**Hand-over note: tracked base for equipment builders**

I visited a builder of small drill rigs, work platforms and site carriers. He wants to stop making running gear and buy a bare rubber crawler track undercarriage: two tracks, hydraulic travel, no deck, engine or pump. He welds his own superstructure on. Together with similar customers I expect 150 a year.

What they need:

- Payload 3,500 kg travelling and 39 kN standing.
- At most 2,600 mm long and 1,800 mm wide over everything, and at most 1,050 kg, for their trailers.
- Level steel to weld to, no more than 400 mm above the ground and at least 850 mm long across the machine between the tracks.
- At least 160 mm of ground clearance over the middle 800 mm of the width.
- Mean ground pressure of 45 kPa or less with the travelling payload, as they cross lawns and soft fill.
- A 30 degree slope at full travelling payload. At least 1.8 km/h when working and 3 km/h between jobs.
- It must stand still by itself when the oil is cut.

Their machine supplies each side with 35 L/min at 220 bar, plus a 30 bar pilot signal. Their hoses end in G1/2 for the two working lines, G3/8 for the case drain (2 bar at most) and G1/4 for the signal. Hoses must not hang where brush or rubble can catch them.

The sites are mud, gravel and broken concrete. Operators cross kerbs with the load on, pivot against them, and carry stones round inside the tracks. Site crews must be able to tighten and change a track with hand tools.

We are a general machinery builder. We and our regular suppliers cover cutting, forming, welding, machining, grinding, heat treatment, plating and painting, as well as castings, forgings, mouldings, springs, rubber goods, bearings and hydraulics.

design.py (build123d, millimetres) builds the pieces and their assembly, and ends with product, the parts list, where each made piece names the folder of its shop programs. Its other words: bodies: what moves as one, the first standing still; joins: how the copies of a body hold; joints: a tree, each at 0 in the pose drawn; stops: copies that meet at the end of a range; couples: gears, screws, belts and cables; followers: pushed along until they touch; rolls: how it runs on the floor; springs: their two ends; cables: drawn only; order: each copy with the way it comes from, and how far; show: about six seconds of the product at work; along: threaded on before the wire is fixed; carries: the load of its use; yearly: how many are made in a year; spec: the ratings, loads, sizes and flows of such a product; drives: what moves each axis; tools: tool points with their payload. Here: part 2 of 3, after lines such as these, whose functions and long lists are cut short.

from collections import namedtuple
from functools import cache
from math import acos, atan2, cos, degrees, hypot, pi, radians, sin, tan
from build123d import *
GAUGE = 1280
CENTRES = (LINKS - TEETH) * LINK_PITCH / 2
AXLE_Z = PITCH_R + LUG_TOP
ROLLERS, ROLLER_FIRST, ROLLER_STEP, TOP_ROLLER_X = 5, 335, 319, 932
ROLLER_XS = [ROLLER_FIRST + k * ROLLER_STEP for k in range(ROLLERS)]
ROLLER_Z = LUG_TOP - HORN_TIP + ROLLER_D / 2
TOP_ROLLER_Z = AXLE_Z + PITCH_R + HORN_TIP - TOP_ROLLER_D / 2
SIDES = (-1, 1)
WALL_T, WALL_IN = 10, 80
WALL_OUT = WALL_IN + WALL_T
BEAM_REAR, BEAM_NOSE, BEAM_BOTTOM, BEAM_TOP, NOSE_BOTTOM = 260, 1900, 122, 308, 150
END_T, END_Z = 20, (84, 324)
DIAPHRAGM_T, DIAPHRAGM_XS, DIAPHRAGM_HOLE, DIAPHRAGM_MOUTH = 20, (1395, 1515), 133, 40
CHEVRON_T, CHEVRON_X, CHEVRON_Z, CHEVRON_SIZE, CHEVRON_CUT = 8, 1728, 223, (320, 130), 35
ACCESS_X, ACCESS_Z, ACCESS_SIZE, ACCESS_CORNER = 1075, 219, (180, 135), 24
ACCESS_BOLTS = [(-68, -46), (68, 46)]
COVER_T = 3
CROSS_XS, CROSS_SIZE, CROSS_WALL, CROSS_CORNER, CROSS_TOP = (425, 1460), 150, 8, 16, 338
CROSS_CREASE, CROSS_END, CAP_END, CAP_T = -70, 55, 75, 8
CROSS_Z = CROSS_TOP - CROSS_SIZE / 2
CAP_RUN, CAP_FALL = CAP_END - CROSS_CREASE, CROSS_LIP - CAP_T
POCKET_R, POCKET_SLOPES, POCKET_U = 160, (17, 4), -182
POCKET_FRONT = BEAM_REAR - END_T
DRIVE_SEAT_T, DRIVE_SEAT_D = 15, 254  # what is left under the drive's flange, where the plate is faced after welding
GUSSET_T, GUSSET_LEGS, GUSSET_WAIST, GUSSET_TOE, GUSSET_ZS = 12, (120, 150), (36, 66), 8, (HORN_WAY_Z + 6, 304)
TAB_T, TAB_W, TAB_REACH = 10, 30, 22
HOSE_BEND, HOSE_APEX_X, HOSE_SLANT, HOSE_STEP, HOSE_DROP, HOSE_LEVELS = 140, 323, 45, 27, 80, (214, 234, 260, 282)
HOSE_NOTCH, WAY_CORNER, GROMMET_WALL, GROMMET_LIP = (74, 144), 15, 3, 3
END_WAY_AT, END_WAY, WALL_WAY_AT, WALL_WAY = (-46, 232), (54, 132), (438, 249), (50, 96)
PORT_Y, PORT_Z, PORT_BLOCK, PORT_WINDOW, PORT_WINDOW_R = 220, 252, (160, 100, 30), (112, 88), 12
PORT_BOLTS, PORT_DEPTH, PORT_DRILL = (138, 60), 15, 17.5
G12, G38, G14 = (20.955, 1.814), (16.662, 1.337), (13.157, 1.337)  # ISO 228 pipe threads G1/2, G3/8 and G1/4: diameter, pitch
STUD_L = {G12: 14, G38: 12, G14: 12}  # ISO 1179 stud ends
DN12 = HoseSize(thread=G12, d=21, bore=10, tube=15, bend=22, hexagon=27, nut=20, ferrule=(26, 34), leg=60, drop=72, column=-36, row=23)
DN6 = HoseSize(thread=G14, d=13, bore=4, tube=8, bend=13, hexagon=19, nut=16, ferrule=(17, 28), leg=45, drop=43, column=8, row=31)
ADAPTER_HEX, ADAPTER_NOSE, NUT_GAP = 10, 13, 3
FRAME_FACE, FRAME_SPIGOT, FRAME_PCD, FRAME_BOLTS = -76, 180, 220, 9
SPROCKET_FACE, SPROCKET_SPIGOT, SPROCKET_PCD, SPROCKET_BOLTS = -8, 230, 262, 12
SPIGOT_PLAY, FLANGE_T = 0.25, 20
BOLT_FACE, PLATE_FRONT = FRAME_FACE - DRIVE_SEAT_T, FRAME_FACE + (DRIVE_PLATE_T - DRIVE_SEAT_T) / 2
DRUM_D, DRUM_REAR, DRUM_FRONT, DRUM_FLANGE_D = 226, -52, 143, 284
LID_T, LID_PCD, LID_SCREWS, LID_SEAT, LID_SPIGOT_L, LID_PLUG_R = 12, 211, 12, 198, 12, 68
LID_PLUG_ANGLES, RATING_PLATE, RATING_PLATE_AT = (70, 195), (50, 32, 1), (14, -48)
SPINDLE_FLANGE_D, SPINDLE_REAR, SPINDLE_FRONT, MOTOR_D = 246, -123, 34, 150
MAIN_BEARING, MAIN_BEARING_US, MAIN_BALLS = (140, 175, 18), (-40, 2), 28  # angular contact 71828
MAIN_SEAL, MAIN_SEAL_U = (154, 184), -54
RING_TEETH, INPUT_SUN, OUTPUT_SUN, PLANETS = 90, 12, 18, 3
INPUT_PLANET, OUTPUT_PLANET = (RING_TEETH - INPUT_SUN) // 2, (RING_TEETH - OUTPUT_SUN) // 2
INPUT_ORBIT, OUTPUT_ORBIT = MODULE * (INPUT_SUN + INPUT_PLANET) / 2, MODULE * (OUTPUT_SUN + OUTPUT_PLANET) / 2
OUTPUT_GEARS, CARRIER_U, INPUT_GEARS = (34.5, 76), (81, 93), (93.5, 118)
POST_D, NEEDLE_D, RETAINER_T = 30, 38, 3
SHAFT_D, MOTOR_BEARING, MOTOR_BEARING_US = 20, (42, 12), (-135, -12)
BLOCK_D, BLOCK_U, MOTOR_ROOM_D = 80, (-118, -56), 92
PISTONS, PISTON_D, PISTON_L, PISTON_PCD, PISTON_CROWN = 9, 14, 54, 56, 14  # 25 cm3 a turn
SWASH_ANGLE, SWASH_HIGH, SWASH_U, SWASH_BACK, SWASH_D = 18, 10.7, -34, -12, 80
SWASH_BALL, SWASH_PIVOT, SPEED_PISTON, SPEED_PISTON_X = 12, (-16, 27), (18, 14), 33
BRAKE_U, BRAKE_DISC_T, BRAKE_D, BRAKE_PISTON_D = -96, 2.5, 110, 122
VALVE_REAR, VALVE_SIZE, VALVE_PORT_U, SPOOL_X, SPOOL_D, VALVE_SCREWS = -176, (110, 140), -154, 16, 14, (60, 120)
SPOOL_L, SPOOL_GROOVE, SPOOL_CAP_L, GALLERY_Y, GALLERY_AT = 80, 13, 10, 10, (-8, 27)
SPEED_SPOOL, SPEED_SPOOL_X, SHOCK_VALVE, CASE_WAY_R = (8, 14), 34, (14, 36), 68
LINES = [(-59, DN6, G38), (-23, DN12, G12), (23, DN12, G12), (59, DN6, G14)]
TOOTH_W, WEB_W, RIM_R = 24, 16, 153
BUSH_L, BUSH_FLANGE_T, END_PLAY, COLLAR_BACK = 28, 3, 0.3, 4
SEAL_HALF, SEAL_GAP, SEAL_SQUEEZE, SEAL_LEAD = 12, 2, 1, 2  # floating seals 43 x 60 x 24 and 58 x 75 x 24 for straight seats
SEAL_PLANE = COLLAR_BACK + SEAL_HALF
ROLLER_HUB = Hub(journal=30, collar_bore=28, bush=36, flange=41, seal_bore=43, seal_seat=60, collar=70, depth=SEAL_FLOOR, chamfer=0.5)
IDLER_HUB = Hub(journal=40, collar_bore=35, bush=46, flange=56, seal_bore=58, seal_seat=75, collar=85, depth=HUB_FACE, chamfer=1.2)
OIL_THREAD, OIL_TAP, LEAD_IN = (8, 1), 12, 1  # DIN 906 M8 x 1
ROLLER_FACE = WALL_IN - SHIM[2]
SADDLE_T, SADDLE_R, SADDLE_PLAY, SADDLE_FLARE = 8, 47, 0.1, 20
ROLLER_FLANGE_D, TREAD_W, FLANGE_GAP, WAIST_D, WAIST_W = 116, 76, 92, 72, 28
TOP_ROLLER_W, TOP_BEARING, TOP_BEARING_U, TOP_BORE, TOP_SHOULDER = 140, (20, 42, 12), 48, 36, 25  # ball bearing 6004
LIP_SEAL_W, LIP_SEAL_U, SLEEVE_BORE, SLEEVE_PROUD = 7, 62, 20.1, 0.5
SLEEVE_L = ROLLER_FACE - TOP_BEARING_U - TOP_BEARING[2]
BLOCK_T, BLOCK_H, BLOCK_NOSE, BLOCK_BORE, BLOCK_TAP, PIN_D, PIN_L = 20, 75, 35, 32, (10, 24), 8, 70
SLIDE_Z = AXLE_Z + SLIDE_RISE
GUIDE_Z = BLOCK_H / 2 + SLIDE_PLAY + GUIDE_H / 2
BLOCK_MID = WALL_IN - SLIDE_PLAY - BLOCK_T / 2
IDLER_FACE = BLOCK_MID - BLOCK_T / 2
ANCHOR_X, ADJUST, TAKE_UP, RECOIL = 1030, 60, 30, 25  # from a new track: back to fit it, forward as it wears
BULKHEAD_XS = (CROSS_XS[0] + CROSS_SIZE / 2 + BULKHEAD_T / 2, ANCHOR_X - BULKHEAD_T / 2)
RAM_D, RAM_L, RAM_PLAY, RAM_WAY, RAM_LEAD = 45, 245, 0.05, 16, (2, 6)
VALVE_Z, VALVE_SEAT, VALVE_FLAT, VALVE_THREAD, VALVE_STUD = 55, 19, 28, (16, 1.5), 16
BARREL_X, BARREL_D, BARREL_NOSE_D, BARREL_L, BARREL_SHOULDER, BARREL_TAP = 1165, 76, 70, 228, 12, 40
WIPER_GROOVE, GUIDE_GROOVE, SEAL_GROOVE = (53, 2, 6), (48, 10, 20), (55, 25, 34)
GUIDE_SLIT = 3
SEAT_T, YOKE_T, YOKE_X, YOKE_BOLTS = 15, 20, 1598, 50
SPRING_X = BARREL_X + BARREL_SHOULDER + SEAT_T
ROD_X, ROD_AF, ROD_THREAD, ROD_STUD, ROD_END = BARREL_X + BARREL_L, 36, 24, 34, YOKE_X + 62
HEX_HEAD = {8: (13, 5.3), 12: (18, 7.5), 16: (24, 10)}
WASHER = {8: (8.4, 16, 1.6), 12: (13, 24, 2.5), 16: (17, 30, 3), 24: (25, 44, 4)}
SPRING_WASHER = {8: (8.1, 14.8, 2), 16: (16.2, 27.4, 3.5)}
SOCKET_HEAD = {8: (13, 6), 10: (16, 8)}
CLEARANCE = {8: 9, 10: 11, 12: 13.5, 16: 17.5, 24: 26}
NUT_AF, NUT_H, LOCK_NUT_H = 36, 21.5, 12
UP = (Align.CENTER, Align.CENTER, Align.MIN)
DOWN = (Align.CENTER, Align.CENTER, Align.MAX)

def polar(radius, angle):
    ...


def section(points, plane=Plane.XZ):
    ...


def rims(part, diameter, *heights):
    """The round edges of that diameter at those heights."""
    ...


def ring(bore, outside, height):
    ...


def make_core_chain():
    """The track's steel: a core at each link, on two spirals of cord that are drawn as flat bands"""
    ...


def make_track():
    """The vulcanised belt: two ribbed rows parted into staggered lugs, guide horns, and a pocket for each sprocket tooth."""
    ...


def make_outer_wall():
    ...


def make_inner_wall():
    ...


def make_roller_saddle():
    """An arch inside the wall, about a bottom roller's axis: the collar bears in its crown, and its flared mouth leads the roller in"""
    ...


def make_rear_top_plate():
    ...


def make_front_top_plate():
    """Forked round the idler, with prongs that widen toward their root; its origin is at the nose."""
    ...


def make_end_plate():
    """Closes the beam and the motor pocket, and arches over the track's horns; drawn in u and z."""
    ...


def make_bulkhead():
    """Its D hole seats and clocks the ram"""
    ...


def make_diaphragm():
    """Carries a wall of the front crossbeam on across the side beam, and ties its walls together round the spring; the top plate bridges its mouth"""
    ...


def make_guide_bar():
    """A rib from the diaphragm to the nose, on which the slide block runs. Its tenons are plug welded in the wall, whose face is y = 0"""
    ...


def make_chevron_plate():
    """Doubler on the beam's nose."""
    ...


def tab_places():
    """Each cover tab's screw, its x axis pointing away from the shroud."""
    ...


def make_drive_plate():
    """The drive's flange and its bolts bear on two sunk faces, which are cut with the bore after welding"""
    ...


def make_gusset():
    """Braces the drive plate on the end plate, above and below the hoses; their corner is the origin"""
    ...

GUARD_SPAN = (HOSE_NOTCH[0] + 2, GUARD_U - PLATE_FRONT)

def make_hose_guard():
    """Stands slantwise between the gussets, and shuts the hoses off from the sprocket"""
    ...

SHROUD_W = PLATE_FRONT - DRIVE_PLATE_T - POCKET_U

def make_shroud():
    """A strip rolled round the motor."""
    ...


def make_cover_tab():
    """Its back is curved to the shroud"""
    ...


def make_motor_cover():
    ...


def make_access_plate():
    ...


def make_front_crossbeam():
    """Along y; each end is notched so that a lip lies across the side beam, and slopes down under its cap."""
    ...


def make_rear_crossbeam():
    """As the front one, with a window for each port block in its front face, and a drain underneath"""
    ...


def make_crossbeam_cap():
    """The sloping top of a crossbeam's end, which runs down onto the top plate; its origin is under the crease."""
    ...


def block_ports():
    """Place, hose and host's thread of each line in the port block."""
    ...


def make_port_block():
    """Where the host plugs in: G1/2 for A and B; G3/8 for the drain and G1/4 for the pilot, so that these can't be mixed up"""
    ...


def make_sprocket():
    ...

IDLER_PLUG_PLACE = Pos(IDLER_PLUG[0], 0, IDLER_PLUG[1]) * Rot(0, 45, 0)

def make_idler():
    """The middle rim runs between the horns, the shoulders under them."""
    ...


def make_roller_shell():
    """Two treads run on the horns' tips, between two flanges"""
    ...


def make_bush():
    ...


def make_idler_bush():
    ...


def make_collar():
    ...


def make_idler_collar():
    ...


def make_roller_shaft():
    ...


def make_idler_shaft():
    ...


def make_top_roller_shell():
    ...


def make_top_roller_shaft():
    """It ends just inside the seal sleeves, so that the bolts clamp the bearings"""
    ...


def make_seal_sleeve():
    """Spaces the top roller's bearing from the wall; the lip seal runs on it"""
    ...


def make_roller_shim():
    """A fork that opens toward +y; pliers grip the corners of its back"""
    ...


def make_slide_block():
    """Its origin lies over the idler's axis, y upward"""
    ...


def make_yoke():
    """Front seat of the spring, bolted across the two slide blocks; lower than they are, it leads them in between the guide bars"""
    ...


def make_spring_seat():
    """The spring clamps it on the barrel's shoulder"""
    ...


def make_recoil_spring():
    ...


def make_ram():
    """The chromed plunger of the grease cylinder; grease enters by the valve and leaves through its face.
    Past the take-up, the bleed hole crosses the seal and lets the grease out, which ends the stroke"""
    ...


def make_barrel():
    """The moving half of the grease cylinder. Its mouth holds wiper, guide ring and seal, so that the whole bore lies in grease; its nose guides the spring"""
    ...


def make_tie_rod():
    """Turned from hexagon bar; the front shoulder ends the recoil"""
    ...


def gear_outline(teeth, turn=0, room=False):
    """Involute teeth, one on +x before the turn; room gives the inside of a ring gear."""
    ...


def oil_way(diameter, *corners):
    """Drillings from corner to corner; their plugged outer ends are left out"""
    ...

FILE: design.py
def make_spindle():
    """The fixed housing: frame flange, motor case, seats of the main bearings and the output planets' posts."""
    bore, flange = MAIN_BEARING[0] / 2, FRAME_FACE + FLANGE_T
    outside = [(MOTOR_D / 2, SPINDLE_REAR), (MOTOR_D / 2, BOLT_FACE), ((FRAME_SPIGOT - SPIGOT_PLAY) / 2, BOLT_FACE),
               ((FRAME_SPIGOT - SPIGOT_PLAY) / 2, FRAME_FACE), (SPINDLE_FLANGE_D / 2, FRAME_FACE), (SPINDLE_FLANGE_D / 2, flange), (MAIN_SEAL[1] / 2, flange),
               (MAIN_SEAL[1] / 2, MAIN_SEAL_U - SEAL_HALF), (bore + 4, MAIN_SEAL_U - SEAL_HALF), (bore + 4, MAIN_BEARING_US[0]), (bore, MAIN_BEARING_US[0]), (bore, SPINDLE_FRONT)]
    seat = SWASH_BACK + MOTOR_BEARING[1]
    inside = [(SHAFT_D / 2 + 7.5, SPINDLE_FRONT), (SHAFT_D / 2 + 7.5, seat), (MOTOR_BEARING[0] / 2, seat), (MOTOR_BEARING[0] / 2, SWASH_BACK), (MOTOR_ROOM_D / 2, SWASH_BACK),
              (MOTOR_ROOM_D / 2, BRAKE_U + 5 * BRAKE_DISC_T), (BRAKE_D / 2, BRAKE_U + 5 * BRAKE_DISC_T), (BRAKE_D / 2, BRAKE_U - 8), (BRAKE_PISTON_D / 2, BRAKE_U - 8), (BRAKE_PISTON_D / 2, SPINDLE_REAR)]
    with BuildPart() as spindle:
        revolve(section(outside + inside), Axis.Z)
        chamfer(rims(spindle, FRAME_SPIGOT - SPIGOT_PLAY, BOLT_FACE), LEAD_IN)
        with Locations((0, 0, SPINDLE_FRONT)), PolarLocations(OUTPUT_ORBIT, PLANETS):
            Cylinder(POST_D / 2 - 0.03, OUTPUT_GEARS[1] + 0.5 - SPINDLE_FRONT, align=UP)
        with Locations((0, 0, FRAME_FACE)), PolarLocations(FRAME_PCD / 2, FRAME_BOLTS):
            Cylinder(12 / 2, FLANGE_T, align=UP, mode=Mode.SUBTRACT)
        with Locations((0, 0, SPINDLE_REAR)), GridLocations(*VALVE_SCREWS, 2, 2):
            Cylinder(8 / 2, 18, align=UP, mode=Mode.SUBTRACT)
        with Locations(*SWASH_BALL_PLACES):
            Sphere(SWASH_BALL / 2 + 0.02, mode=Mode.SUBTRACT)
        with Locations(SPEED_PISTON_PLACE):
            Cylinder(SPEED_PISTON[0] / 2, SPEED_PISTON[1] + 4, align=UP, mode=Mode.SUBTRACT)
        r, wall, behind = CASE_WAY_R, MOTOR_ROOM_D / 2 + 10, SWASH_BACK + SPEED_PISTON[1] + 2
        add(oil_way(3, (r, 0, SPINDLE_REAR), (wall, 0, behind), (SPEED_PISTON_X, 0, behind)), mode=Mode.SUBTRACT)  # to the speed piston
        add(oil_way(3, (-r, 0, SPINDLE_REAR), (-r, 0, BRAKE_U - 8.5), (2 - BRAKE_PISTON_D / 2, 0, BRAKE_U - 8.5)), mode=Mode.SUBTRACT)  # to the brake piston
    return spindle.part


SWASH_BALL_PLACES = [Pos(SWASH_PIVOT[0], way * SWASH_PIVOT[1], SWASH_BACK) for way in SIDES]
SPEED_PISTON_PLACE = Pos(SPEED_PISTON_X, 0, SWASH_BACK)


def make_drum():
    """The turning housing, with the sprocket flange and the ring gear."""
    spigot, seat = (SPROCKET_SPIGOT - SPIGOT_PLAY) / 2, MAIN_BEARING[1] / 2
    outside = [(spigot, DRUM_REAR), (spigot, SPROCKET_FACE - FLANGE_T), (DRUM_FLANGE_D / 2, SPROCKET_FACE - FLANGE_T), (DRUM_FLANGE_D / 2, SPROCKET_FACE), (spigot, SPROCKET_FACE),
               (spigot, SPROCKET_FACE + FLANGE_T), (DRUM_D / 2, SPROCKET_FACE + FLANGE_T + 4), (DRUM_D / 2, DRUM_FRONT)]
    inside = [(LID_SEAT / 2, DRUM_FRONT), (LID_SEAT / 2, DRUM_FRONT - LID_SPIGOT_L - 4), (seat, DRUM_FRONT - LID_SPIGOT_L - 4), (seat, MAIN_BEARING_US[1]), (seat - 5, MAIN_BEARING_US[1]),
              (seat - 5, MAIN_BEARING_US[0] + MAIN_BEARING[2]), (seat, MAIN_BEARING_US[0] + MAIN_BEARING[2]), (seat, MAIN_SEAL_U + SEAL_HALF), (MAIN_SEAL[1] / 2, MAIN_SEAL_U + SEAL_HALF), (MAIN_SEAL[1] / 2, DRUM_REAR)]
    with BuildPart() as drum:
        revolve(section(outside + inside), Axis.Z)
        extrude(Pos(0, 0, SPINDLE_FRONT - 2) * gear_outline(RING_TEETH, 180 / RING_TEETH, room=True), DRUM_FRONT - SPINDLE_FRONT, dir=(0, 0, 1), mode=Mode.SUBTRACT)
        with Locations((0, 0, SPROCKET_FACE)), PolarLocations(SPROCKET_PCD / 2, SPROCKET_BOLTS):
            Cylinder(12 / 2, FLANGE_T, align=DOWN, mode=Mode.SUBTRACT)
        with Locations((0, 0, DRUM_FRONT)), PolarLocations(LID_PCD / 2, LID_SCREWS):
            Cylinder(8 / 2, 18, align=DOWN, mode=Mode.SUBTRACT)
    return drum.part


LID_PLUG_PLACES = [Pos(*polar(LID_PLUG_R, angle), LID_T) for angle in LID_PLUG_ANGLES]


def make_gearbox_lid():
    """Its screws sit in notches of the rim; two plugs serve to fill, check and drain, and a blank rating plate lies across from them."""
    with BuildPart() as lid:
        Cylinder(DRUM_D / 2, LID_T, align=UP)
        chamfer(rims(lid, DRUM_D, LID_T), 2)
        add(Pos(0, 0, -LID_SPIGOT_L) * ring(LID_SEAT - 22, LID_SEAT - 0.1, LID_SPIGOT_L))
        add(Pos(0, 0, -LID_SPIGOT_L / 2 - 2) * ring(LID_SEAT - 6, LID_SEAT, 4), mode=Mode.SUBTRACT)
        with PolarLocations(LID_PCD / 2, LID_SCREWS):
            Cylinder(CLEARANCE[8] / 2, LID_T, align=UP, mode=Mode.SUBTRACT)
        with BuildSketch(Plane.XY.offset(LID_T / 2)):
            with PolarLocations(LID_PCD / 2 + 6, LID_SCREWS):
                SlotCenterToCenter(12, 16)
        extrude(amount=LID_T, mode=Mode.SUBTRACT)
        with Locations(*LID_PLUG_PLACES):
            CounterBoreHole(G14[0] / 2, 10, 4, LID_T)
        with BuildSketch(Plane.XY.offset(LID_T)):
            with Locations(RATING_PLATE_AT):
                RectangleRounded(*RATING_PLATE[:2], 3)
        extrude(amount=RATING_PLATE[2])
    return lid.part


def make_lid_o_ring():
    with BuildPart() as o_ring:
        Torus(LID_SEAT / 2 - 1.5, 1.5)
    return o_ring.part


def main_race(inner):
    """A ring of a main bearing; the inner one carries the balls."""
    bore, outside, width = MAIN_BEARING
    path, ball = (bore + outside) / 4, width / 4
    with BuildPart() as race:
        add(ring(bore, 2 * path - 5, width) if inner else ring(2 * path + 5, outside, width))
        with Locations((0, 0, width / 2)):
            if inner:
                with PolarLocations(path, MAIN_BALLS):
                    Sphere(ball)
            else:
                Torus(path, ball + 0.05, mode=Mode.SUBTRACT)
    return race.part


def make_ring_nut():
    with BuildPart() as nut:
        add(ring(MAIN_BEARING[0], MAIN_BEARING[0] + 12, 11))
        with Locations((0, 0, 11)), PolarLocations(MAIN_BEARING[0] / 2 + 4, 4):
            Box(10, 10, 8, mode=Mode.SUBTRACT)
    return nut.part


def seal_half(bore, seat):
    """Half of the drive's floating seal: a lapped iron ring on z = 0, in one with the squeezed rubber ring that holds it in its seat"""
    a, b = bore / 2, seat / 2
    with BuildPart() as seal:
        with BuildSketch(Plane.XZ) as outline:
            Polygon((a, 0.3), (a + 3, 0), (b - 1, 0), (b - 1, 2), (a + 3, 2.5), (a + 3, 4), (b, 4), (b, SEAL_HALF), (a + 2, SEAL_HALF), (a, SEAL_HALF - 2), align=None)
            fillet(outline.vertices().group_by(Axis.X)[-1], 2)
        revolve(axis=Axis.Z)
    return seal.part


def planet(teeth, span):
    with BuildPart() as wheel:
        extrude(gear_outline(teeth), span[1] - span[0], dir=(0, 0, 1))
        Hole(NEEDLE_D / 2)
    return wheel.part


def planet_places(teeth, sun, orbit, u, sun_turn):
    """Each planet on its post, turned into mesh with the sun."""
    angles = [k * 360 / PLANETS for k in range(PLANETS)]
    return [Pos(*polar(orbit, a), u) * Rot(0, 0, a + 180 - 180 / teeth + (a - sun_turn) * sun / teeth) for a in angles]


def make_output_sun():
    """Hollow, round the motor shaft; its far end is splined into the carrier."""
    with BuildPart() as sun:
        extrude(Pos(0, 0, OUTPUT_GEARS[0]) * gear_outline(OUTPUT_SUN), CARRIER_U[1] - OUTPUT_GEARS[0], dir=(0, 0, 1))
        Hole(SHAFT_D / 2 + 0.1)
    return sun.part


def make_carrier():
    with BuildPart() as carrier:
        with BuildSketch(Plane.XY.offset(CARRIER_U[0])) as plate:
            RegularPolygon(INPUT_ORBIT + 40, PLANETS)
            fillet(plate.vertices(), 20)
            add(gear_outline(OUTPUT_SUN), mode=Mode.SUBTRACT)
        extrude(amount=CARRIER_U[1] - CARRIER_U[0])
        with Locations((0, 0, CARRIER_U[1])), PolarLocations(INPUT_ORBIT, PLANETS):
            Cylinder(POST_D / 2 - 0.03, INPUT_GEARS[1] + 0.5 - CARRIER_U[1], align=UP)
    return carrier.part


def make_motor_shaft():
    """With the input sun on its end."""
    with BuildPart() as shaft:
        with Locations((0, 0, MOTOR_BEARING_US[0])):
            Cylinder(SHAFT_D / 2 - 0.03, INPUT_GEARS[0] - 0.2 - MOTOR_BEARING_US[0], align=UP)
            Cylinder(SHAFT_D / 2 - 1, INPUT_GEARS[1] - MOTOR_BEARING_US[0], align=UP)
        extrude(Pos(0, 0, INPUT_GEARS[0]) * gear_outline(INPUT_SUN, 180 / INPUT_SUN), INPUT_GEARS[1] - INPUT_GEARS[0], dir=(0, 0, 1))
    return shaft.part


def make_cylinder_block():
    with BuildPart() as block:
        add(Pos(0, 0, BLOCK_U[0]) * ring(SHAFT_D - 0.06, BLOCK_D, BLOCK_U[1] - BLOCK_U[0]))
        with Locations((0, 0, BLOCK_U[1])), PolarLocations(PISTON_PCD / 2, PISTONS):
            CounterBoreHole(4, PISTON_D / 2, BLOCK_U[1] - BLOCK_U[0] - 8)
    return block.part


def make_piston():
    """Hollow, with a crown that runs on the swash plate; the origin is the crown's centre."""
    with BuildPart() as piston:
        Sphere(PISTON_CROWN, rotation=(90, 0, 0))
        Cylinder(PISTON_CROWN, PISTON_L - PISTON_CROWN, align=DOWN)
        Cylinder(PISTON_D / 2 - 0.03, 2 * PISTON_L, mode=Mode.INTERSECT)
        Cylinder(PISTON_D / 2 - 3, PISTON_L, align=DOWN, mode=Mode.SUBTRACT)
    return piston.part


def piston_places():
    spots = [polar(PISTON_PCD / 2, k * 360 / PISTONS) for k in range(PISTONS)]
    return [Pos(x, y, SWASH_U + x * tan(radians(SWASH_ANGLE)) - PISTON_CROWN / cos(radians(SWASH_ANGLE))) for x, y in spots]


def make_swash_plate():
    """In low gear, as drawn, the pistons hold its thin side down. The speed piston lifts that side, and it rocks on two balls onto the bevel of its back."""
    with BuildPart() as plate:
        add(Pos(0, 0, BLOCK_U[1]) * ring(SHAFT_D + 8, SWASH_D, SWASH_BACK - BLOCK_U[1]))
        split(bisect_by=Plane(Pos(0, 0, SWASH_U) * Rot(0, -SWASH_ANGLE, 0)))
        split(bisect_by=Plane(Pos(SWASH_PIVOT[0], 0, SWASH_BACK) * Rot(0, SWASH_HIGH - SWASH_ANGLE, 0)), keep=Keep.BOTTOM)
        with Locations(*SWASH_BALL_PLACES):
            Sphere(SWASH_BALL / 2 + 0.02, mode=Mode.SUBTRACT)
    return plate.part


def make_valve_plate():
    with BuildPart() as plate:
        add(ring(SHAFT_D + 8, BLOCK_D - 2, BLOCK_U[0] - SPINDLE_REAR))
        with BuildSketch():
            for start in (25, 205):
                SlotArc(Edge.make_circle(PISTON_PCD / 2, start_angle=start, end_angle=start + 130), 8)
        extrude(amount=BLOCK_U[0] - SPINDLE_REAR, mode=Mode.SUBTRACT)
    return plate.part


def make_valve_block():
    """A and B lead past the counterbalance spool to the kidneys; when the spool shifts, it also feeds the brake and the speed spool, which the pilot opens.
    The case drains through the shaft's bearing, so that it stays filled to the axis either way up."""
    u, front, r, (kidney_x, kidney_y) = VALVE_PORT_U, VALVE_SIZE[0] / 2, CASE_WAY_R, GALLERY_AT
    floor, above, below, boss, drain, pilot = front - PORT_DEPTH, u + 12, u - 14, SPINDLE_REAR - 6, LINES[0][0], LINES[3][0]
    outlet, chamber = SPEED_SPOOL_X + 4, SPEED_SPOOL_X + SPEED_SPOOL[1] + 2
    with BuildPart() as block:
        with BuildSketch(Plane.XY.offset(VALVE_REAR)):
            RectangleRounded(*VALVE_SIZE, 6)
        extrude(amount=SPINDLE_REAR - 10 - VALVE_REAR)
        with Locations((0, 0, SPINDLE_REAR)):
            Cylinder(MOTOR_D / 2, 12, align=DOWN)
            Hole(MOTOR_BEARING[0] / 2, MOTOR_BEARING[1])
            Cylinder(SHAFT_D / 2 + 6, MOTOR_BEARING[1] + 2, align=DOWN, mode=Mode.SUBTRACT)
        for y, size, _ in LINES:
            with Locations(valve_port(y)):
                Cylinder(size.thread[0] / 2, PORT_DEPTH, align=DOWN, mode=Mode.SUBTRACT)
        with Locations((SPOOL_X, 0, u)):
            Cylinder(SPOOL_D / 2, VALVE_SIZE[1], rotation=(90, 0, 0), mode=Mode.SUBTRACT)
        with Locations(SPEED_SPOOL_PLACE):
            Cylinder(SPEED_SPOOL[0] / 2, SPEED_SPOOL[1] + 9, mode=Mode.SUBTRACT)
        with Locations(*SHOCK_VALVE_PLACES):
            Cylinder(SHOCK_VALVE[0] / 2, SHOCK_VALVE[1], align=DOWN, mode=Mode.SUBTRACT)
        ways = [oil_way(5, (floor, drain, u), (floor - 2, drain + 14, above), (5, -5, above), (5, -5, boss)),  # case drain
                oil_way(3, (floor, pilot, u), (floor - 2, pilot - 14, below), (floor - 6, 0, below), (chamber, 0, below), (chamber, 0, u)),  # speed pilot
                oil_way(3, (SPEED_SPOOL_X, 0, u), (9 - front, 0, u), (9 - front, 0, boss), (-r, 0, boss), (-r, 0, SPINDLE_REAR)),  # brake, and the speed spool's feed
                oil_way(3, (outlet, 0, u), (outlet, 0, boss), (r, 0, boss), (r, 0, SPINDLE_REAR)),  # speed piston
                oil_way(6, (-front / 2, -kidney_y, u), (-front / 2, 0, below), (-front / 2, kidney_y, u))]  # from one shock valve to the other
        for way in SIDES:
            kidney = (kidney_x, way * kidney_y)
            ways += [oil_way(10, (front, way * LINES[2][0], u), (SPOOL_X, way * LINES[2][0], u)),
                     oil_way(8, (SPOOL_X, way * GALLERY_Y, u), (kidney_x, way * GALLERY_Y, u), (*kidney, u), (*kidney, SPINDLE_REAR)),
                     oil_way(6, (-front, way * kidney_y, u), (*kidney, u))]
        add(ways, mode=Mode.SUBTRACT)
        with Locations(Pos(0, 0, VALVE_REAR) * Rot(180, 0, 0)), GridLocations(*VALVE_SCREWS, 2, 2):
            CounterBoreHole(CLEARANCE[8] / 2, 7, 8)
    return block.part


def valve_port(y):
    return Pos(VALVE_SIZE[0] / 2, y, VALVE_PORT_U) * Rot(0, 90, 0) * Rot(0, 0, 180)


SPOOL_PLACE = Pos(SPOOL_X, 0, VALVE_PORT_U) * Rot(90, 0, 0)
SPEED_SPOOL_PLACE = Pos(SPEED_SPOOL_X + SPEED_SPOOL[1] / 2, 0, VALVE_PORT_U) * Rot(0, 90, 0)
SHOCK_VALVE_PLACES = [Pos(-VALVE_SIZE[0] / 2, way * GALLERY_AT[1], VALVE_PORT_U) * Rot(0, -90, 0) for way in SIDES]


def make_spool():
    """Centred by its springs, it shuts the motor off from A and B. The check valves and damping orifices inside it are left out"""
    with BuildPart() as spool:
        Cylinder(SPOOL_D / 2, SPOOL_L)
        for way in SIDES:
            add(Pos(0, 0, way * GALLERY_Y - SPOOL_GROOVE / 2) * ring(SPOOL_D / 2, SPOOL_D + 1, SPOOL_GROOVE), mode=Mode.SUBTRACT)
    return spool.part


def make_speed_spool():
    """Without its return spring and inner drilling"""
    with BuildPart() as spool:
        Cylinder(SPEED_SPOOL[0] / 2, SPEED_SPOOL[1])
        add(ring(SPEED_SPOOL[0] / 2, SPEED_SPOOL[0] + 1, 3), mode=Mode.SUBTRACT)
    return spool.part


def make_shock_valve():
    """A cartridge that opens across the motor at 300 bar."""
    with BuildPart() as valve:
        Cylinder(SHOCK_VALVE[0] / 2, SHOCK_VALVE[1], align=DOWN)
        add(hexagon(19, 8))
    return valve.part


def make_brake_piston():
    with BuildPart() as piston:
        add(Pos(0, 0, BLOCK_U[0]) * ring(BLOCK_D + 4, BRAKE_PISTON_D, BRAKE_U - 9 - BLOCK_U[0]))
        add(Pos(0, 0, BLOCK_U[0]) * ring(BLOCK_D + 4, BRAKE_D, BRAKE_U - BLOCK_U[0]))
    return piston.part


def make_brake_spring():
    """A disc spring that closes the brake."""
    rise = BLOCK_U[0] - SPINDLE_REAR
    with BuildPart() as spring:
        revolve(section([(BLOCK_D / 2 + 4, rise - 3), (BRAKE_PISTON_D / 2 - 1, 0), (BRAKE_PISTON_D / 2 - 1, 3), (BLOCK_D / 2 + 4, rise)]), Axis.Z)
    return spring.part


def make_swash_ball():
    with BuildPart() as ball:
        Sphere(SWASH_BALL / 2)
    return ball.part


# ---------------------------------------------------------------- other bought parts

def hexagon(across_flats, height, bevels=(0, 1)):
    """A hexagon on z = 0 with its corners turned off at the top, and at the bottom too if bevels lists 0."""
    r, cut = across_flats / 2, across_flats / 16
    corner = r / cos(radians(30)) + 0.01
    low = [(r, 0), (corner, cut)] if 0 in bevels else [(corner, 0)]
    with BuildPart() as head:
        with BuildSketch():
            RegularPolygon(r, 6, major_radius=False)
        extrude(amount=height)
        revolve(section([(0, 0), *low, (corner, height - cut), (r, height), (0, height)]), Axis.Z, mode=Mode.INTERSECT)
    return head.part


def socket(across_flats, top, depth):
    with BuildPart() as hole:
        with BuildSketch(Plane.XY.offset(top)):
            RegularPolygon(across_flats / 2, 6, major_radius=False)
        extrude(amount=-depth)
    return hole.part


def hex_bolt(size, length):
    with BuildPart() as bolt:
        Cylinder(size / 2, length, align=DOWN)
        chamfer(rims(bolt, size, -length), 0.6)
        add(hexagon(*HEX_HEAD[size]))
    return bolt.part


def cap_screw(size, length):
    head, key = SOCKET_HEAD[size]
    with BuildPart() as screw:
        Cylinder(size / 2, length, align=DOWN)
        Cylinder(head / 2, size, align=UP)
        chamfer(rims(screw, size, -length) + rims(screw, head, size), 0.6)
        add(socket(key, size, 0.55 * size), mode=Mode.SUBTRACT)
    return screw.part


def nut(height):
    with BuildPart() as part:
        add(hexagon(NUT_AF, height))
        Hole(ROD_THREAD / 2)
    return part.part


def seal_ring(hub):
    """The iron ring of a hub's floating seal, lapped on z = 0."""
    a, b = hub.seal_bore / 2, hub.seal_seat / 2
    with BuildPart() as iron:
        revolve(section([(a, 0.3), (a + 3, 0), (b - 1, 0), (b - 1, 2.5), (a + 2.5, 2.5), (a + 2.5, SEAL_HALF - 2), (a, SEAL_HALF - 2)]), Axis.Z)
    return iron.part


def load_ring(hub):
    """The rubber ring behind it, drawn free: the seat's corner squeezes it by 14% across and 10% along."""
    a, b, back = hub.seal_bore / 2 + 2.5, hub.seal_seat / 2 + SEAL_SQUEEZE, SEAL_HALF + SEAL_SQUEEZE
    with BuildPart() as rubber:
        revolve(section([(a, 2.5), (a + 2.5, 2.5), (b, back - 4), (b, back), (b - 3.5, back), (a, 6.5)]), Axis.Z)
        fillet(rims(rubber, 2 * b, back), 1.5)
    return rubber.part


def make_oil_plug():
    """Its taper thread seals and locks it; drawn parallel"""
    with BuildPart() as plug:
        Cylinder(OIL_THREAD[0] / 2, OIL_THREAD[0], align=DOWN)
        chamfer(rims(plug, OIL_THREAD[0], -OIL_THREAD[0]), 0.6)
        add(socket(4, 0, 3), mode=Mode.SUBTRACT)
    return plug.part


def port_plug(thread, head, key, length=None):
    with BuildPart() as plug:
        Cylinder(thread[0] / 2, length or STUD_L[thread], align=DOWN)
        Cylinder(head / 2, 4, align=UP)
        add(socket(key, 4, 6), mode=Mode.SUBTRACT)
    return plug.part


def adapter(size):
    """A stud, a hexagon, and the male end for the hose's nut."""
    with BuildPart() as part:
        with Locations((0, 0, ADAPTER_HEX + ADAPTER_NOSE)):
            Cylinder(size.thread[0] / 2, ADAPTER_HEX + ADAPTER_NOSE + STUD_L[size.thread], align=DOWN)
        add(hexagon(size.hexagon, ADAPTER_HEX))
        Hole(size.bore / 2)
    return part.part


def hose_mouth(size, drop, angle):
    """Where the hose leaves a hose end, along z."""
    return Pos(0, 0, drop) * Rot(0, angle, 0) * Pos(0, 0, size.leg)


def hose_end(size, drop, angle):
    """Swivel nut, a tube that turns toward +x at drop from the port's face, and the crimped ferrule, drawn as one"""
    mouth, seat = hose_mouth(size, drop, angle), ADAPTER_HEX + ADAPTER_NOSE
    with BuildPart() as end:
        with BuildLine() as middle:
            FilletPolyline((0, 0, seat), (0, 0, drop), mouth.position, radius=size.bend)
        add(Pos(0, 0, ADAPTER_HEX + NUT_GAP) * hexagon(size.hexagon, size.nut))
        Cylinder(size.thread[0] / 2, seat, align=UP, mode=Mode.SUBTRACT)
        with Locations(mouth):
            Cylinder(size.ferrule[0] / 2, size.ferrule[1], align=DOWN)
        for diameter, mode in ((size.tube, Mode.ADD), (size.bore, Mode.SUBTRACT)):
            with BuildSketch(Plane.XY.offset(seat)):
                Circle(diameter / 2)
            sweep(path=middle.line, mode=mode)
    return end.part


def grommet(way, plate):
    """Rubber edging round a hose way in a plate of that thickness."""
    grown = lambda by: (way[0] + 2 * by, way[1] + 2 * by, WAY_CORNER + by)
    with BuildPart() as part:
        with BuildSketch():
            RectangleRounded(*grown(0))
        extrude(amount=plate / 2, both=True)
        with BuildSketch(Plane.XY.offset(plate / 2), Plane.XY.offset(-plate / 2 - GROMMET_LIP)):
            RectangleRounded(*grown(GROMMET_LIP))
        extrude(amount=GROMMET_LIP)
        with BuildSketch():
            RectangleRounded(*grown(-GROMMET_WALL))
        extrude(amount=plate, both=True, mode=Mode.SUBTRACT)
    return part.part


def make_grease_valve():
    """Check valve with a copper sealing ring, a 22 mm hexagon and a grease nipple."""
    with BuildPart() as valve:
        Cylinder(VALVE_THREAD[0] / 2, VALVE_STUD, align=DOWN)
        Cylinder(11, 2, align=UP)
        add(Pos(0, 0, 2) * hexagon(22, 24))
        Cylinder(2.5, 38, align=UP)
        with Locations((0, 0, 38)):
            Sphere(3.25)
        Hole(1)
    return valve.part


def lip_seal(shaft, seat, width):
    a, b = shaft / 2, seat / 2
    with BuildPart() as seal:
        revolve(section([(b, 0), (b, width), (a + 1, width), (a, 2), (a, 1), (a + 2, 1), (a + 3, width - 2), (b - 2, width - 2), (b - 2, 0)]), Axis.Z)
    return seal.part


def make_ram_seal():
    """A U cup whose lips open toward the grease; they are drawn free."""
    a, b, top = RAM_D / 2, SEAL_GROOVE[0] / 2, SEAL_GROOVE[2] - SEAL_GROOVE[1] - 1
    with BuildPart() as seal:
        revolve(section([(a + 0.1, 0), (b, 0), (b + 0.4, top - 1), (b - 1, top), ((a + b) / 2, top / 2), (a + 1, top), (a - 0.5, top - 1)]), Axis.Z)
    return seal.part


def make_guide_ring():
    """Slit, so that it can be wound into its groove."""
    with BuildPart() as guide:
        add(ring(RAM_D, GUIDE_GROOVE[0], GUIDE_GROOVE[2] - GUIDE_GROOVE[1] - END_PLAY))
        Box(RAM_D, GUIDE_SLIT, RAM_D, align=(Align.MIN, Align.CENTER, Align.CENTER), mode=Mode.SUBTRACT)
    return guide.part


def make_wiper():
    """Its lip reaches out through the barrel's mouth."""
    a, b, top, lip = RAM_D / 2, WIPER_GROOVE[0] / 2, WIPER_GROOVE[2] - WIPER_GROOVE[1], WIPER_GROOVE[1]
    with BuildPart() as wiper:
        revolve(section([(a - 0.4, -lip), (a + 1, -lip), (a + 2.3, 0), (b, 0), (b, top), (a + 0.5, top), (a + 0.5, 0)]), Axis.Z)
    return wiper.part


def make_spring_pin():
    with BuildPart() as pin:
        Cylinder(PIN_D / 2, PIN_L)
        chamfer(rims(pin, PIN_D, -PIN_L / 2, PIN_L / 2), 0.6)
        Hole(PIN_D / 2 - 1.5)
    return pin.part


# ---------------------------------------------------------------- places

def spot(side, x, u, z):
    return [x, side * (GAUGE / 2 + u), z]


def across(side, x, z, u=0, way=1):
    """A frame whose z axis points outward (way 1) or inward (way -1)."""
    return Pos(*spot(side, x, u, z)) * Rot(-90 * side * way, 0, 0)


def upright(side, u, x=0, z=0):
    """For a plate drawn in x and z, with its middle at u."""
    return Pos(*spot(side, x, u, z)) * Rot(90, 0, 0)


def crosswise(side, x, z=0):
    """For a plate drawn in u and z, with its middle at x."""
    return Pos(*spot(side, x, 0, z)) * Rot(0, 0, 90 * side) * Rot(90, 0, 0)


def in_line(side, x):
    """On the tensioner's axis: z forward, y outward."""
    return Pos(*spot(side, x, 0, SLIDE_Z)) * Rot(0, 90, 0) * Rot(0, 0, 90 - 90 * side)


def both_ends(hub, u):
    """The two frames at u from a hub's middle, each with z pointing away from it."""
    return [hub * Pos(0, 0, u), hub * Rot(180, 0, 0) * Pos(0, 0, u)]


def circle_of(frame, diameter, count, u):
    return [frame * Pos(*polar(diameter / 2, k * 360 / count), u) for k in range(count)]


def port_block_place(side):
    """z forward out of the crossbeam, x outward."""
    return Pos(CROSS_XS[0] + CROSS_SIZE / 2, side * PORT_Y, PORT_Z) * Rot(0, 90, 0) * Rot(0, 0, 90 * side)


def host_port(side, x, y):
    """The back of a port in the port block: z into the crossbeam, x outward."""
    return port_block_place(side) * Pos(x, y) * Rot(180, 0, 0)

def hoses(side):
    """Straight from the motor's hose ends to behind the guard, then one bow through end plate and inner wall, and along the crossbeam to the port block."""
    lead_x, lead_u = polar(HOSE_BEND, 90 + HOSE_SLANT)
    centre_u = VALVE_PORT_U + (HOSE_APEX_X + lead_x - VALVE_SIZE[0] / 2 - HOSE_DROP) * tan(radians(HOSE_SLANT)) - lead_u
    runs = []
    for (y, size, _), level, port in zip(LINES, HOSE_LEVELS[::-side], block_ports()):
        start = Plane(across(side, 0, AXLE_Z) * valve_port(y) * hose_mouth(size, HOSE_DROP, HOSE_SLANT))
        end = Plane(host_port(side, *port[:2]) * hose_mouth(size, size.drop, 90))
        straight = (HOSE_APEX_X + lead_x - start.origin.X) / cos(radians(HOSE_SLANT))
        climb, length = level - start.origin.Z, straight + radians(90 + HOSE_SLANT - HOSE_STEP) * HOSE_BEND
        route = [(start.origin, start.z_dir)]
        for turned in range(0, 91 + HOSE_SLANT, HOSE_STEP):
            (dx, du), t = polar(1, 90 + HOSE_SLANT - turned), min((straight + radians(turned) * HOSE_BEND) / length, 1)
            at = spot(side, HOSE_APEX_X + HOSE_BEND * dx, centre_u + HOSE_BEND * du, start.origin.Z + climb * t * t * (3 - 2 * t))
            route.append((at, (du, -side * dx, 6 * climb * t * (1 - t) / length)))
        route.append((end.origin, -end.z_dir))
        runs.append({"d": size.d, "finish": "black rubber", "through": [["frame", list(at), list(way)] for at, way in route]})
    return runs


if __name__ == "__main__":
    drives = [across(side, 0, AXLE_Z) for side in SIDES]
    idlers = [across(side, CENTRES, AXLE_Z) for side in SIDES]
    rollers = [across(side, x, ROLLER_Z) for side in SIDES for x in ROLLER_XS]
    top_rollers = [across(side, TOP_ROLLER_X, TOP_ROLLER_Z) for side in SIDES]
    tracks = [Pos(*spot(side, 0, 0, AXLE_Z)) for side in SIDES]
    roller_ends = [end for hub in rollers for end in both_ends(hub, ROLLER_FACE)]
    idler_ends = [end for hub in idlers for end in both_ends(hub, IDLER_FACE)]
    slides = [upright(side, way * BLOCK_MID, CENTRES, SLIDE_Z) for side in SIDES for way in (1, -1)]
    roller_seats = [end for hub in rollers for end in both_ends(hub, WALL_OUT)]
    top_ends = [end for hub in top_rollers for end in both_ends(hub, 0)]
    frame_seats = [at * Rot(180, 0, 0) for drive in drives for at in circle_of(drive, FRAME_PCD, FRAME_BOLTS, BOLT_FACE)]
    sprocket_seats = [at for drive in drives for at in circle_of(drive, SPROCKET_PCD, SPROCKET_BOLTS, WEB_W / 2)]
    top_seats = [end * Pos(0, 0, WALL_OUT) for end in top_ends]
    cover_seats = [across(side, tab.position.X, AXLE_Z + tab.position.Y, POCKET_U - COVER_T, -1) for side in SIDES for tab in tab_places()]
    access_seats = [across(side, ACCESS_X + dx, ACCESS_Z + dz, WALL_OUT + COVER_T) for side in SIDES for dx, dz in ACCESS_BOLTS]
    port_blocks = [port_block_place(side) for side in SIDES]
    port_seats = [block * Pos(dx * PORT_BOLTS[0] / 2, dy * PORT_BOLTS[1] / 2, PORT_BLOCK[2]) for block in port_blocks for dx in SIDES for dy in SIDES]
    motor_ports = lambda hose: [drive * valve_port(y) for drive in drives for y, size, _ in LINES if size == hose]
    host_ports = lambda hose: [host_port(side, x, y) for side in SIDES for x, y, size, _ in block_ports() if size == hose]
    plugged = lambda thread: [block * Pos(x, y, PORT_BLOCK[2]) for block in port_blocks for x, y, _, host in block_ports() if host == thread]
    output_planets = [drive * at for drive in drives for at in planet_places(OUTPUT_PLANET, OUTPUT_SUN, OUTPUT_ORBIT, OUTPUT_GEARS[0], 0)]
    input_planets = [drive * at for drive in drives for at in planet_places(INPUT_PLANET, INPUT_SUN, INPUT_ORBIT, INPUT_GEARS[0], 180 / INPUT_SUN)]
    flip = Rot(180, 0, 0)
    roller_seals, idler_seals = ([end * Pos(0, 0, -SEAL_PLANE) for end in ends] for ends in (roller_ends, idler_ends))
    shims = [across(side, x, z, way * ROLLER_FACE, way) * Rot(0, 0, 90 + 90 * side * way * up)
             for xs, z, up in ((ROLLER_XS, ROLLER_Z, 1), ([TOP_ROLLER_X], TOP_ROLLER_Z, -1)) for side in SIDES for x in xs for way in (1, -1)]

    def copies(piece, places):
        return [place * piece for place in places]

    assembly = Compound(children=[
        *copies(make_outer_wall(), [upright(side, WALL_IN + WALL_T / 2) for side in SIDES]),  # Outer wall
        *copies(make_inner_wall(), [upright(side, -WALL_IN - WALL_T / 2) for side in SIDES]),  # Inner wall
        *copies(make_roller_saddle(), [upright(side, way * (WALL_IN - SADDLE_T / 2), x, ROLLER_Z) for side in SIDES for way in (1, -1) for x in ROLLER_XS]),  # Roller saddle
        *copies(make_rear_top_plate(), [Pos(*spot(side, BEAM_REAR, 0, BEAM_TOP)) for side in SIDES]),  # Rear top plate
        *copies(make_front_top_plate(), [Pos(*spot(side, BEAM_NOSE, 0, BEAM_TOP)) for side in SIDES]),  # Front top plate
        *copies(make_end_plate(), [crosswise(side, BEAM_REAR - END_T / 2) for side in SIDES]),  # End plate
        *copies(make_bulkhead(), [crosswise(side, x, SLIDE_Z) for side in SIDES for x in BULKHEAD_XS]),  # Bulkhead
        *copies(make_diaphragm(), [crosswise(side, x, SLIDE_Z) for side in SIDES for x in DIAPHRAGM_XS]),  # Diaphragm
        *copies(make_guide_bar(), [Pos(*spot(side, 0, way * WALL_IN, SLIDE_Z + up * GUIDE_Z)) * Rot(90 + 90 * side * way, 0, 0) for side in SIDES for way in (1, -1) for up in (1, -1)]),  # Guide bar
        *copies(make_chevron_plate(), [upright(side, way * (WALL_OUT + CHEVRON_T / 2), CHEVRON_X, CHEVRON_Z) for side in SIDES for way in (1, -1)]),  # Chevron plate
        *copies(make_drive_plate(), [upright(side, FRAME_FACE - DRIVE_SEAT_T / 2, 0, AXLE_Z) for side in SIDES]),  # Drive plate
        *copies(make_gusset(), [Pos(*spot(side, POCKET_FRONT, PLATE_FRONT, z + GUSSET_T / 2)) * Rot(90 - 90 * side, 0, 0) for side in SIDES for z in GUSSET_ZS]),  # Gusset
        *copies(make_hose_guard(), [across(side, POCKET_FRONT - GUARD_SPAN[0], (sum(GUSSET_ZS) + GUSSET_T) / 2, PLATE_FRONT) * Rot(0, -degrees(atan2(*GUARD_SPAN[::-1])), 0) for side in SIDES]),  # Hose guard
        *copies(make_shroud(), [upright(side, POCKET_U + SHROUD_W / 2, 0, AXLE_Z) for side in SIDES]),  # Shroud
        *copies(make_cover_tab(), [upright(side, POCKET_U + TAB_T / 2, 0, AXLE_Z) * tab for side in SIDES for tab in tab_places()]),  # Cover tab
        Pos(CROSS_XS[0], 0, CROSS_Z) * make_rear_crossbeam(),  # Rear crossbeam-1
        Pos(CROSS_XS[1], 0, CROSS_Z) * make_front_crossbeam(),  # Front crossbeam-1
        *copies(make_crossbeam_cap(), [Pos(*spot(side, x, CROSS_CREASE, CROSS_TOP - CAP_T)) * Rot(0, 0, 90 - 90 * side) * Rot(-degrees(atan2(CAP_FALL, CAP_RUN)), 0, 0) for side in SIDES for x in CROSS_XS]),  # Crossbeam cap
        *copies(make_motor_cover(), [upright(side, POCKET_U - COVER_T / 2, 0, AXLE_Z) for side in SIDES]),  # Motor cover
        *copies(make_access_plate(), [upright(side, WALL_OUT + COVER_T / 2, ACCESS_X, ACCESS_Z) for side in SIDES]),  # Access plate
        *copies(ring(*WASHER[8]), cover_seats + access_seats),  # Cover washer
        *copies(ring(*SPRING_WASHER[8]), [at * Pos(0, 0, WASHER[8][2]) for at in cover_seats + access_seats] + port_seats),  # Small spring washer
        *copies(hex_bolt(8, 16), [at * Pos(0, 0, WASHER[8][2] + SPRING_WASHER[8][2]) for at in cover_seats + access_seats]),  # Cover bolt

        *copies(make_track(), tracks),  # Track
        *copies(make_core_chain(), tracks),  # Core chain

        *copies(make_roller_shell(), rollers),  # Roller shell
        *copies(make_roller_shaft(), rollers),  # Roller shaft
        *copies(make_idler(), idlers),  # Idler
        *copies(make_idler_shaft(), idlers),  # Idler shaft
        *copies(make_bush(), [end * Pos(0, 0, -ROLLER_HUB.depth) for end in roller_ends]),  # Bush
        *copies(make_collar(), roller_ends),  # Collar
        *copies(seal_ring(ROLLER_HUB), roller_seals),  # Standing seal ring
        *copies(load_ring(ROLLER_HUB), roller_seals),  # Standing load ring
        *copies(seal_ring(ROLLER_HUB), [at * flip for at in roller_seals]),  # Turning seal ring
        *copies(load_ring(ROLLER_HUB), [at * flip for at in roller_seals]),  # Turning load ring
        *copies(make_idler_bush(), [end * Pos(0, 0, -IDLER_HUB.depth) for end in idler_ends]),  # Idler bush
        *copies(make_idler_collar(), idler_ends),  # Idler collar
        *copies(seal_ring(IDLER_HUB), idler_seals),  # Idler standing seal ring
        *copies(load_ring(IDLER_HUB), idler_seals),  # Idler standing load ring
        *copies(seal_ring(IDLER_HUB), [at * flip for at in idler_seals]),  # Idler turning seal ring
        *copies(load_ring(IDLER_HUB), [at * flip for at in idler_seals]),  # Idler turning load ring
        *copies(make_oil_plug(), [hub * Rot(-90, 0, 0) * Pos(0, 0, WAIST_D / 2 - 1) for hub in rollers] + [hub * IDLER_PLUG_PLACE * Pos(0, 0, -1) for hub in idlers]),  # Oil plug
        *copies(make_roller_shim(), shims),  # Roller shim
        *copies(ring(*WASHER[16]), roller_seats),  # Roller washer
        *copies(ring(*SPRING_WASHER[16]), [at * Pos(0, 0, WASHER[16][2]) for at in roller_seats]),  # Spring washer
        *copies(hex_bolt(16, 40), [at * Pos(0, 0, WASHER[16][2] + SPRING_WASHER[16][2]) for at in roller_seats]),  # Roller bolt

        *copies(make_top_roller_shell(), top_rollers),  # Top roller shell
        *copies(make_top_roller_shaft(), top_rollers),  # Top roller shaft
        *copies(ring(TOP_BEARING[0], 27, TOP_BEARING[2]), [end * Pos(0, 0, TOP_BEARING_U) for end in top_ends]),  # Top bearing inner ring
        *copies(ring(27.1, *TOP_BEARING[1:]), [end * Pos(0, 0, TOP_BEARING_U) for end in top_ends]),  # Top bearing outer ring
        *copies(lip_seal(TOP_SHOULDER, TOP_BEARING[1], LIP_SEAL_W), [end * Pos(0, 0, LIP_SEAL_U) for end in top_ends]),  # Lip seal
        *copies(make_seal_sleeve(), [end * Pos(0, 0, ROLLER_FACE - SLEEVE_L) for end in top_ends]),  # Seal sleeve
        *copies(ring(*WASHER[12]), frame_seats + sprocket_seats + top_seats),  # Washer M12
        *copies(hex_bolt(12, 35), [at * Pos(0, 0, WASHER[12][2]) for at in frame_seats + sprocket_seats]),  # Drive bolt
        *copies(hex_bolt(12, 30), [at * Pos(0, 0, WASHER[12][2]) for at in top_seats]),  # Top roller bolt

        *copies(make_slide_block(), slides),  # Slide block
        *copies(make_spring_pin(), [slide * Rot(90, 0, 0) for slide in slides]),  # Spring pin
        *copies(make_yoke(), [in_line(side, YOKE_X) * Rot(0, 0, 90) for side in SIDES]),  # Yoke
        *copies(cap_screw(10, 40), [in_line(side, YOKE_X) * Pos(dz * YOKE_BOLTS / 2, way * BLOCK_MID) * flip for side in SIDES for way in SIDES for dz in SIDES]),  # Yoke screw
        *copies(make_ram(), [in_line(side, ANCHOR_X) for side in SIDES]),  # Ram
        *copies(make_ram_seal(), [in_line(side, BARREL_X + SEAL_GROOVE[1]) for side in SIDES]),  # Ram seal
        *copies(make_guide_ring(), [in_line(side, BARREL_X + GUIDE_GROOVE[1]) for side in SIDES]),  # Guide ring
        *copies(make_wiper(), [in_line(side, BARREL_X + WIPER_GROOVE[1]) for side in SIDES]),  # Wiper
        *copies(make_grease_valve(), [across(side, ANCHOR_X + VALVE_Z, SLIDE_Z, VALVE_SEAT) for side in SIDES]),  # Grease valve
        *copies(make_barrel(), [in_line(side, BARREL_X) for side in SIDES]),  # Barrel
        *copies(make_spring_seat(), [in_line(side, SPRING_X - SEAT_T) for side in SIDES]),  # Spring seat
        *copies(make_recoil_spring(), [in_line(side, SPRING_X) for side in SIDES]),  # Recoil spring
        *copies(make_tie_rod(), [in_line(side, ROD_X) for side in SIDES]),  # Tie rod
        *copies(ring(*WASHER[24]), [in_line(side, YOKE_X + YOKE_T) for side in SIDES]),  # Rod washer
        *copies(nut(NUT_H), [in_line(side, YOKE_X + YOKE_T + WASHER[24][2]) for side in SIDES]),  # Rod nut
        *copies(nut(LOCK_NUT_H), [in_line(side, YOKE_X + YOKE_T + WASHER[24][2] + NUT_H) for side in SIDES]),  # Lock nut

        *copies(make_sprocket(), [upright(side, 0, 0, AXLE_Z) for side in SIDES]),  # Sprocket
        *copies(make_spindle(), drives),  # Spindle
        *copies(make_drum(), drives),  # Drum
        *copies(make_gearbox_lid(), [drive * Pos(0, 0, DRUM_FRONT) for drive in drives]),  # Gearbox lid
        *copies(make_lid_o_ring(), [drive * Pos(0, 0, DRUM_FRONT - LID_SPIGOT_L / 2) for drive in drives]),  # Lid O-ring
        *copies(cap_screw(8, 20), [at for drive in drives for at in circle_of(drive, LID_PCD, LID_SCREWS, DRUM_FRONT + LID_T / 2)]),  # Lid screw
        *copies(port_plug(G14, 19, 6, LID_T - 4), [drive * Pos(0, 0, DRUM_FRONT - 4) * at for drive in drives for at in LID_PLUG_PLACES]),  # Lid plug
        *copies(main_race(True), [drive * Pos(0, 0, u) for drive in drives for u in MAIN_BEARING_US]),  # Main inner ring
        *copies(main_race(False), [drive * Pos(0, 0, u) for drive in drives for u in MAIN_BEARING_US]),  # Main outer ring
        *copies(make_ring_nut(), [drive * Pos(0, 0, MAIN_BEARING_US[1] + MAIN_BEARING[2]) for drive in drives]),  # Ring nut
        *copies(seal_half(*MAIN_SEAL), [drive * Pos(0, 0, MAIN_SEAL_U) * flip for drive in drives]),  # Spindle seal ring
        *copies(seal_half(*MAIN_SEAL), [drive * Pos(0, 0, MAIN_SEAL_U) for drive in drives]),  # Drum seal ring
        *copies(planet(OUTPUT_PLANET, OUTPUT_GEARS), output_planets),  # Output planet
        *copies(ring(POST_D, NEEDLE_D, OUTPUT_GEARS[1] - OUTPUT_GEARS[0]), output_planets),  # Output needle bearing
        *copies(planet(INPUT_PLANET, INPUT_GEARS), input_planets),  # Input planet
        *copies(ring(POST_D, NEEDLE_D, INPUT_GEARS[1] - INPUT_GEARS[0]), input_planets),  # Input needle bearing
        *copies(ring(48, 2 * OUTPUT_ORBIT + POST_D, RETAINER_T), [drive * Pos(0, 0, span[1] + 0.5) for drive in drives for span in (OUTPUT_GEARS, INPUT_GEARS)]),  # Planet retainer
        *copies(make_output_sun(), drives),  # Output sun
        *copies(make_carrier(), drives),  # Carrier
        *copies(make_motor_shaft(), drives),  # Motor shaft
        *copies(ring(SHAFT_D, *MOTOR_BEARING), [drive * Pos(0, 0, u) for drive in drives for u in MOTOR_BEARING_US]),  # Motor bearing
        *copies(lip_seal(SHAFT_D, SHAFT_D + 15, LIP_SEAL_W), [drive * Pos(0, 0, SWASH_BACK + MOTOR_BEARING[1] + 2) for drive in drives]),  # Shaft seal
        *copies(make_cylinder_block(), drives),  # Cylinder block
        *copies(make_piston(), [drive * at for drive in drives for at in piston_places()]),  # Piston
        *copies(make_swash_plate(), drives),  # Swash plate
        *copies(make_swash_ball(), [drive * at for drive in drives for at in SWASH_BALL_PLACES]),  # Swash ball
        *copies(ring(1, *SPEED_PISTON), [drive * SPEED_PISTON_PLACE for drive in drives]),  # Speed piston
        *copies(make_valve_plate(), [drive * Pos(0, 0, SPINDLE_REAR) for drive in drives]),  # Valve plate
        *copies(make_valve_block(), drives),  # Valve block
        *copies(make_spool(), [drive * SPOOL_PLACE for drive in drives]),  # Counterbalance spool
        *copies(ring(SPOOL_D - 5, SPOOL_D - 1, (VALVE_SIZE[1] - SPOOL_L) / 2 - SPOOL_CAP_L), [end for drive in drives for end in both_ends(drive * SPOOL_PLACE, SPOOL_L / 2)]),  # Spool spring
        *copies(port_plug((SPOOL_D, 1.5), 19, 6, SPOOL_CAP_L), [end for drive in drives for end in both_ends(drive * SPOOL_PLACE, VALVE_SIZE[1] / 2)]),  # Spool cap
        *copies(make_speed_spool(), [drive * SPEED_SPOOL_PLACE for drive in drives]),  # Speed spool
        *copies(make_shock_valve(), [drive * at for drive in drives for at in SHOCK_VALVE_PLACES]),  # Shock valve
        *copies(cap_screw(8, 60), [drive * Pos(dx * VALVE_SCREWS[0] / 2, dy * VALVE_SCREWS[1] / 2, VALVE_REAR + 8) * flip for drive in drives for dx in SIDES for dy in SIDES]),  # Valve block screw
        *copies(make_brake_piston(), drives),  # Brake piston
        *copies(make_brake_spring(), [drive * Pos(0, 0, SPINDLE_REAR) for drive in drives]),  # Brake spring
        *copies(ring(BLOCK_D + 3, BRAKE_D, BRAKE_DISC_T), [drive * Pos(0, 0, BRAKE_U + k * BRAKE_DISC_T) for drive in drives for k in (0, 2, 4)]),  # Brake plate
        *copies(ring(BLOCK_D, BRAKE_D - 3, BRAKE_DISC_T), [drive * Pos(0, 0, BRAKE_U + k * BRAKE_DISC_T) for drive in drives for k in (1, 3)]),  # Friction disc

        *copies(make_port_block(), port_blocks),  # Port block
        *copies(cap_screw(8, 40), [at * Pos(0, 0, SPRING_WASHER[8][2]) for at in port_seats]),  # Port block screw
        *copies(adapter(DN12), motor_ports(DN12) + host_ports(DN12)),  # Large adapter
        *copies(adapter(DN6), motor_ports(DN6) + host_ports(DN6)),  # Small adapter
        *copies(hose_end(DN12, HOSE_DROP, HOSE_SLANT), motor_ports(DN12)),  # Large hose end
        *copies(hose_end(DN6, HOSE_DROP, HOSE_SLANT), motor_ports(DN6)),  # Small hose end
        *copies(hose_end(DN12, DN12.drop, 90), host_ports(DN12)),  # Large hose elbow
        *copies(hose_end(DN6, DN6.drop, 90), host_ports(DN6)),  # Small hose elbow
        *copies(port_plug(G12, 26, 10), plugged(G12)),  # Large port plug
        *copies(port_plug(G38, 22, 8), plugged(G38)),  # Drain port plug
        *copies(port_plug(G14, 18, 6), plugged(G14)),  # Small port plug
        *copies(grommet(END_WAY, END_T), [crosswise(side, BEAM_REAR - END_T / 2) * Pos(*END_WAY_AT) for side in SIDES]),  # End plate grommet
        *copies(grommet(WALL_WAY, WALL_T), [upright(side, -WALL_IN - WALL_T / 2, *WALL_WAY_AT) for side in SIDES]),  # Wall grommet
    ])


# ---------------------------------------------------------------- product

S355, S235, C45, ALLOY_STEEL = "structural steel S355", "mild steel S235", "steel C45", "alloy steel 42CrMo4"
FRAME_PAINT, BLACK_PAINT, YELLOW_ZINC = "#33353c paint", "#1a1a1c paint", "#cfc08a paint"
DRIVE = "hydraulic travel drive: 25 cm3 two-speed piston motor, parking brake and 50:1 planetary gearbox"
TRACK = "rubber track 300 x 52.5 x 94"


def made(material, finish, *names):
    return {name: {"folder": name.lower().replace(" ", "_"), "material": material, "finish": finish} for name in names}


def drive_parts(material, finish, grams):
    return {name: {"bought": DRIVE, "material": material, "finish": finish, "grams": weight} for name, weight in grams.items()}


def thread(male, size, start, end):
    return {"male": male, "d": size[0], "pitch": size[1], "from": list(start), "to": list(end)}


def tapped_circle(diameter, count, start, end):
    spots = [polar(diameter / 2, k * 360 / count) for k in range(count)]
    return [thread(False, (12, 1.75), (*at, start), (*at, end)) for at in spots]


def fitting(name, size, grams, length=None):
    return {"bought": name, "material": "steel", "finish": "zinc steel", "grams": grams, "threads": [thread(True, size, (0, 0, 0), (0, 0, -(length or STUD_L[size])))]}


def adapter_piece(name, size, grams):
    piece = fitting(f"adapter {name}, male stud with sealing ring to BS 5200 cone", size.thread, grams)
    piece["threads"].append(thread(True, size.thread, (0, 0, ADAPTER_HEX), (0, 0, ADAPTER_HEX + ADAPTER_NOSE)))
    return piece


def hose_piece(name, size, grams):
    nut = thread(False, size.thread, (0, 0, ADAPTER_HEX + NUT_GAP), (0, 0, ADAPTER_HEX + ADAPTER_NOSE))
    return {"bought": f"crimped hose end with swivel nut, {name}", "material": "steel", "finish": "zinc steel", "grams": grams, "threads": [nut]}


def floating_seal(hub, prefix, iron, rubber):
    name = f"floating face seal {hub.seal_bore} x {hub.seal_seat} x {2 * SEAL_HALF} for straight seats"
    rings = {"seal ring": {"material": "steel", "finish": "steel", "grams": iron}, "load ring": {"material": "rubber NBR", "finish": "black rubber", "grams": rubber}}
    return {f"{prefix}{half} {part}".capitalize(): {"bought": name, **words} for half in ("standing", "turning") for part, words in rings.items()}


pieces = {
    **made(S355, FRAME_PAINT, "Outer wall", "Inner wall", "Rear top plate", "Front top plate", "End plate", "Bulkhead", "Guide bar", "Chevron plate", "Drive plate", "Cover tab", "Rear crossbeam", "Front crossbeam"),
    **made(S355, FRAME_PAINT, "Diaphragm", "Gusset", "Hose guard", "Crossbeam cap"),
    **made(S235, FRAME_PAINT, "Shroud"),
    **made(S235, "zinc steel", "Motor cover", "Access plate", "Port block"),
    **made(ALLOY_STEEL, BLACK_PAINT, "Sprocket", "Idler"),
    **made(C45, BLACK_PAINT, "Roller shell", "Top roller shell"),
    **made(S355, BLACK_PAINT, "Yoke", "Barrel", "Spring seat"),
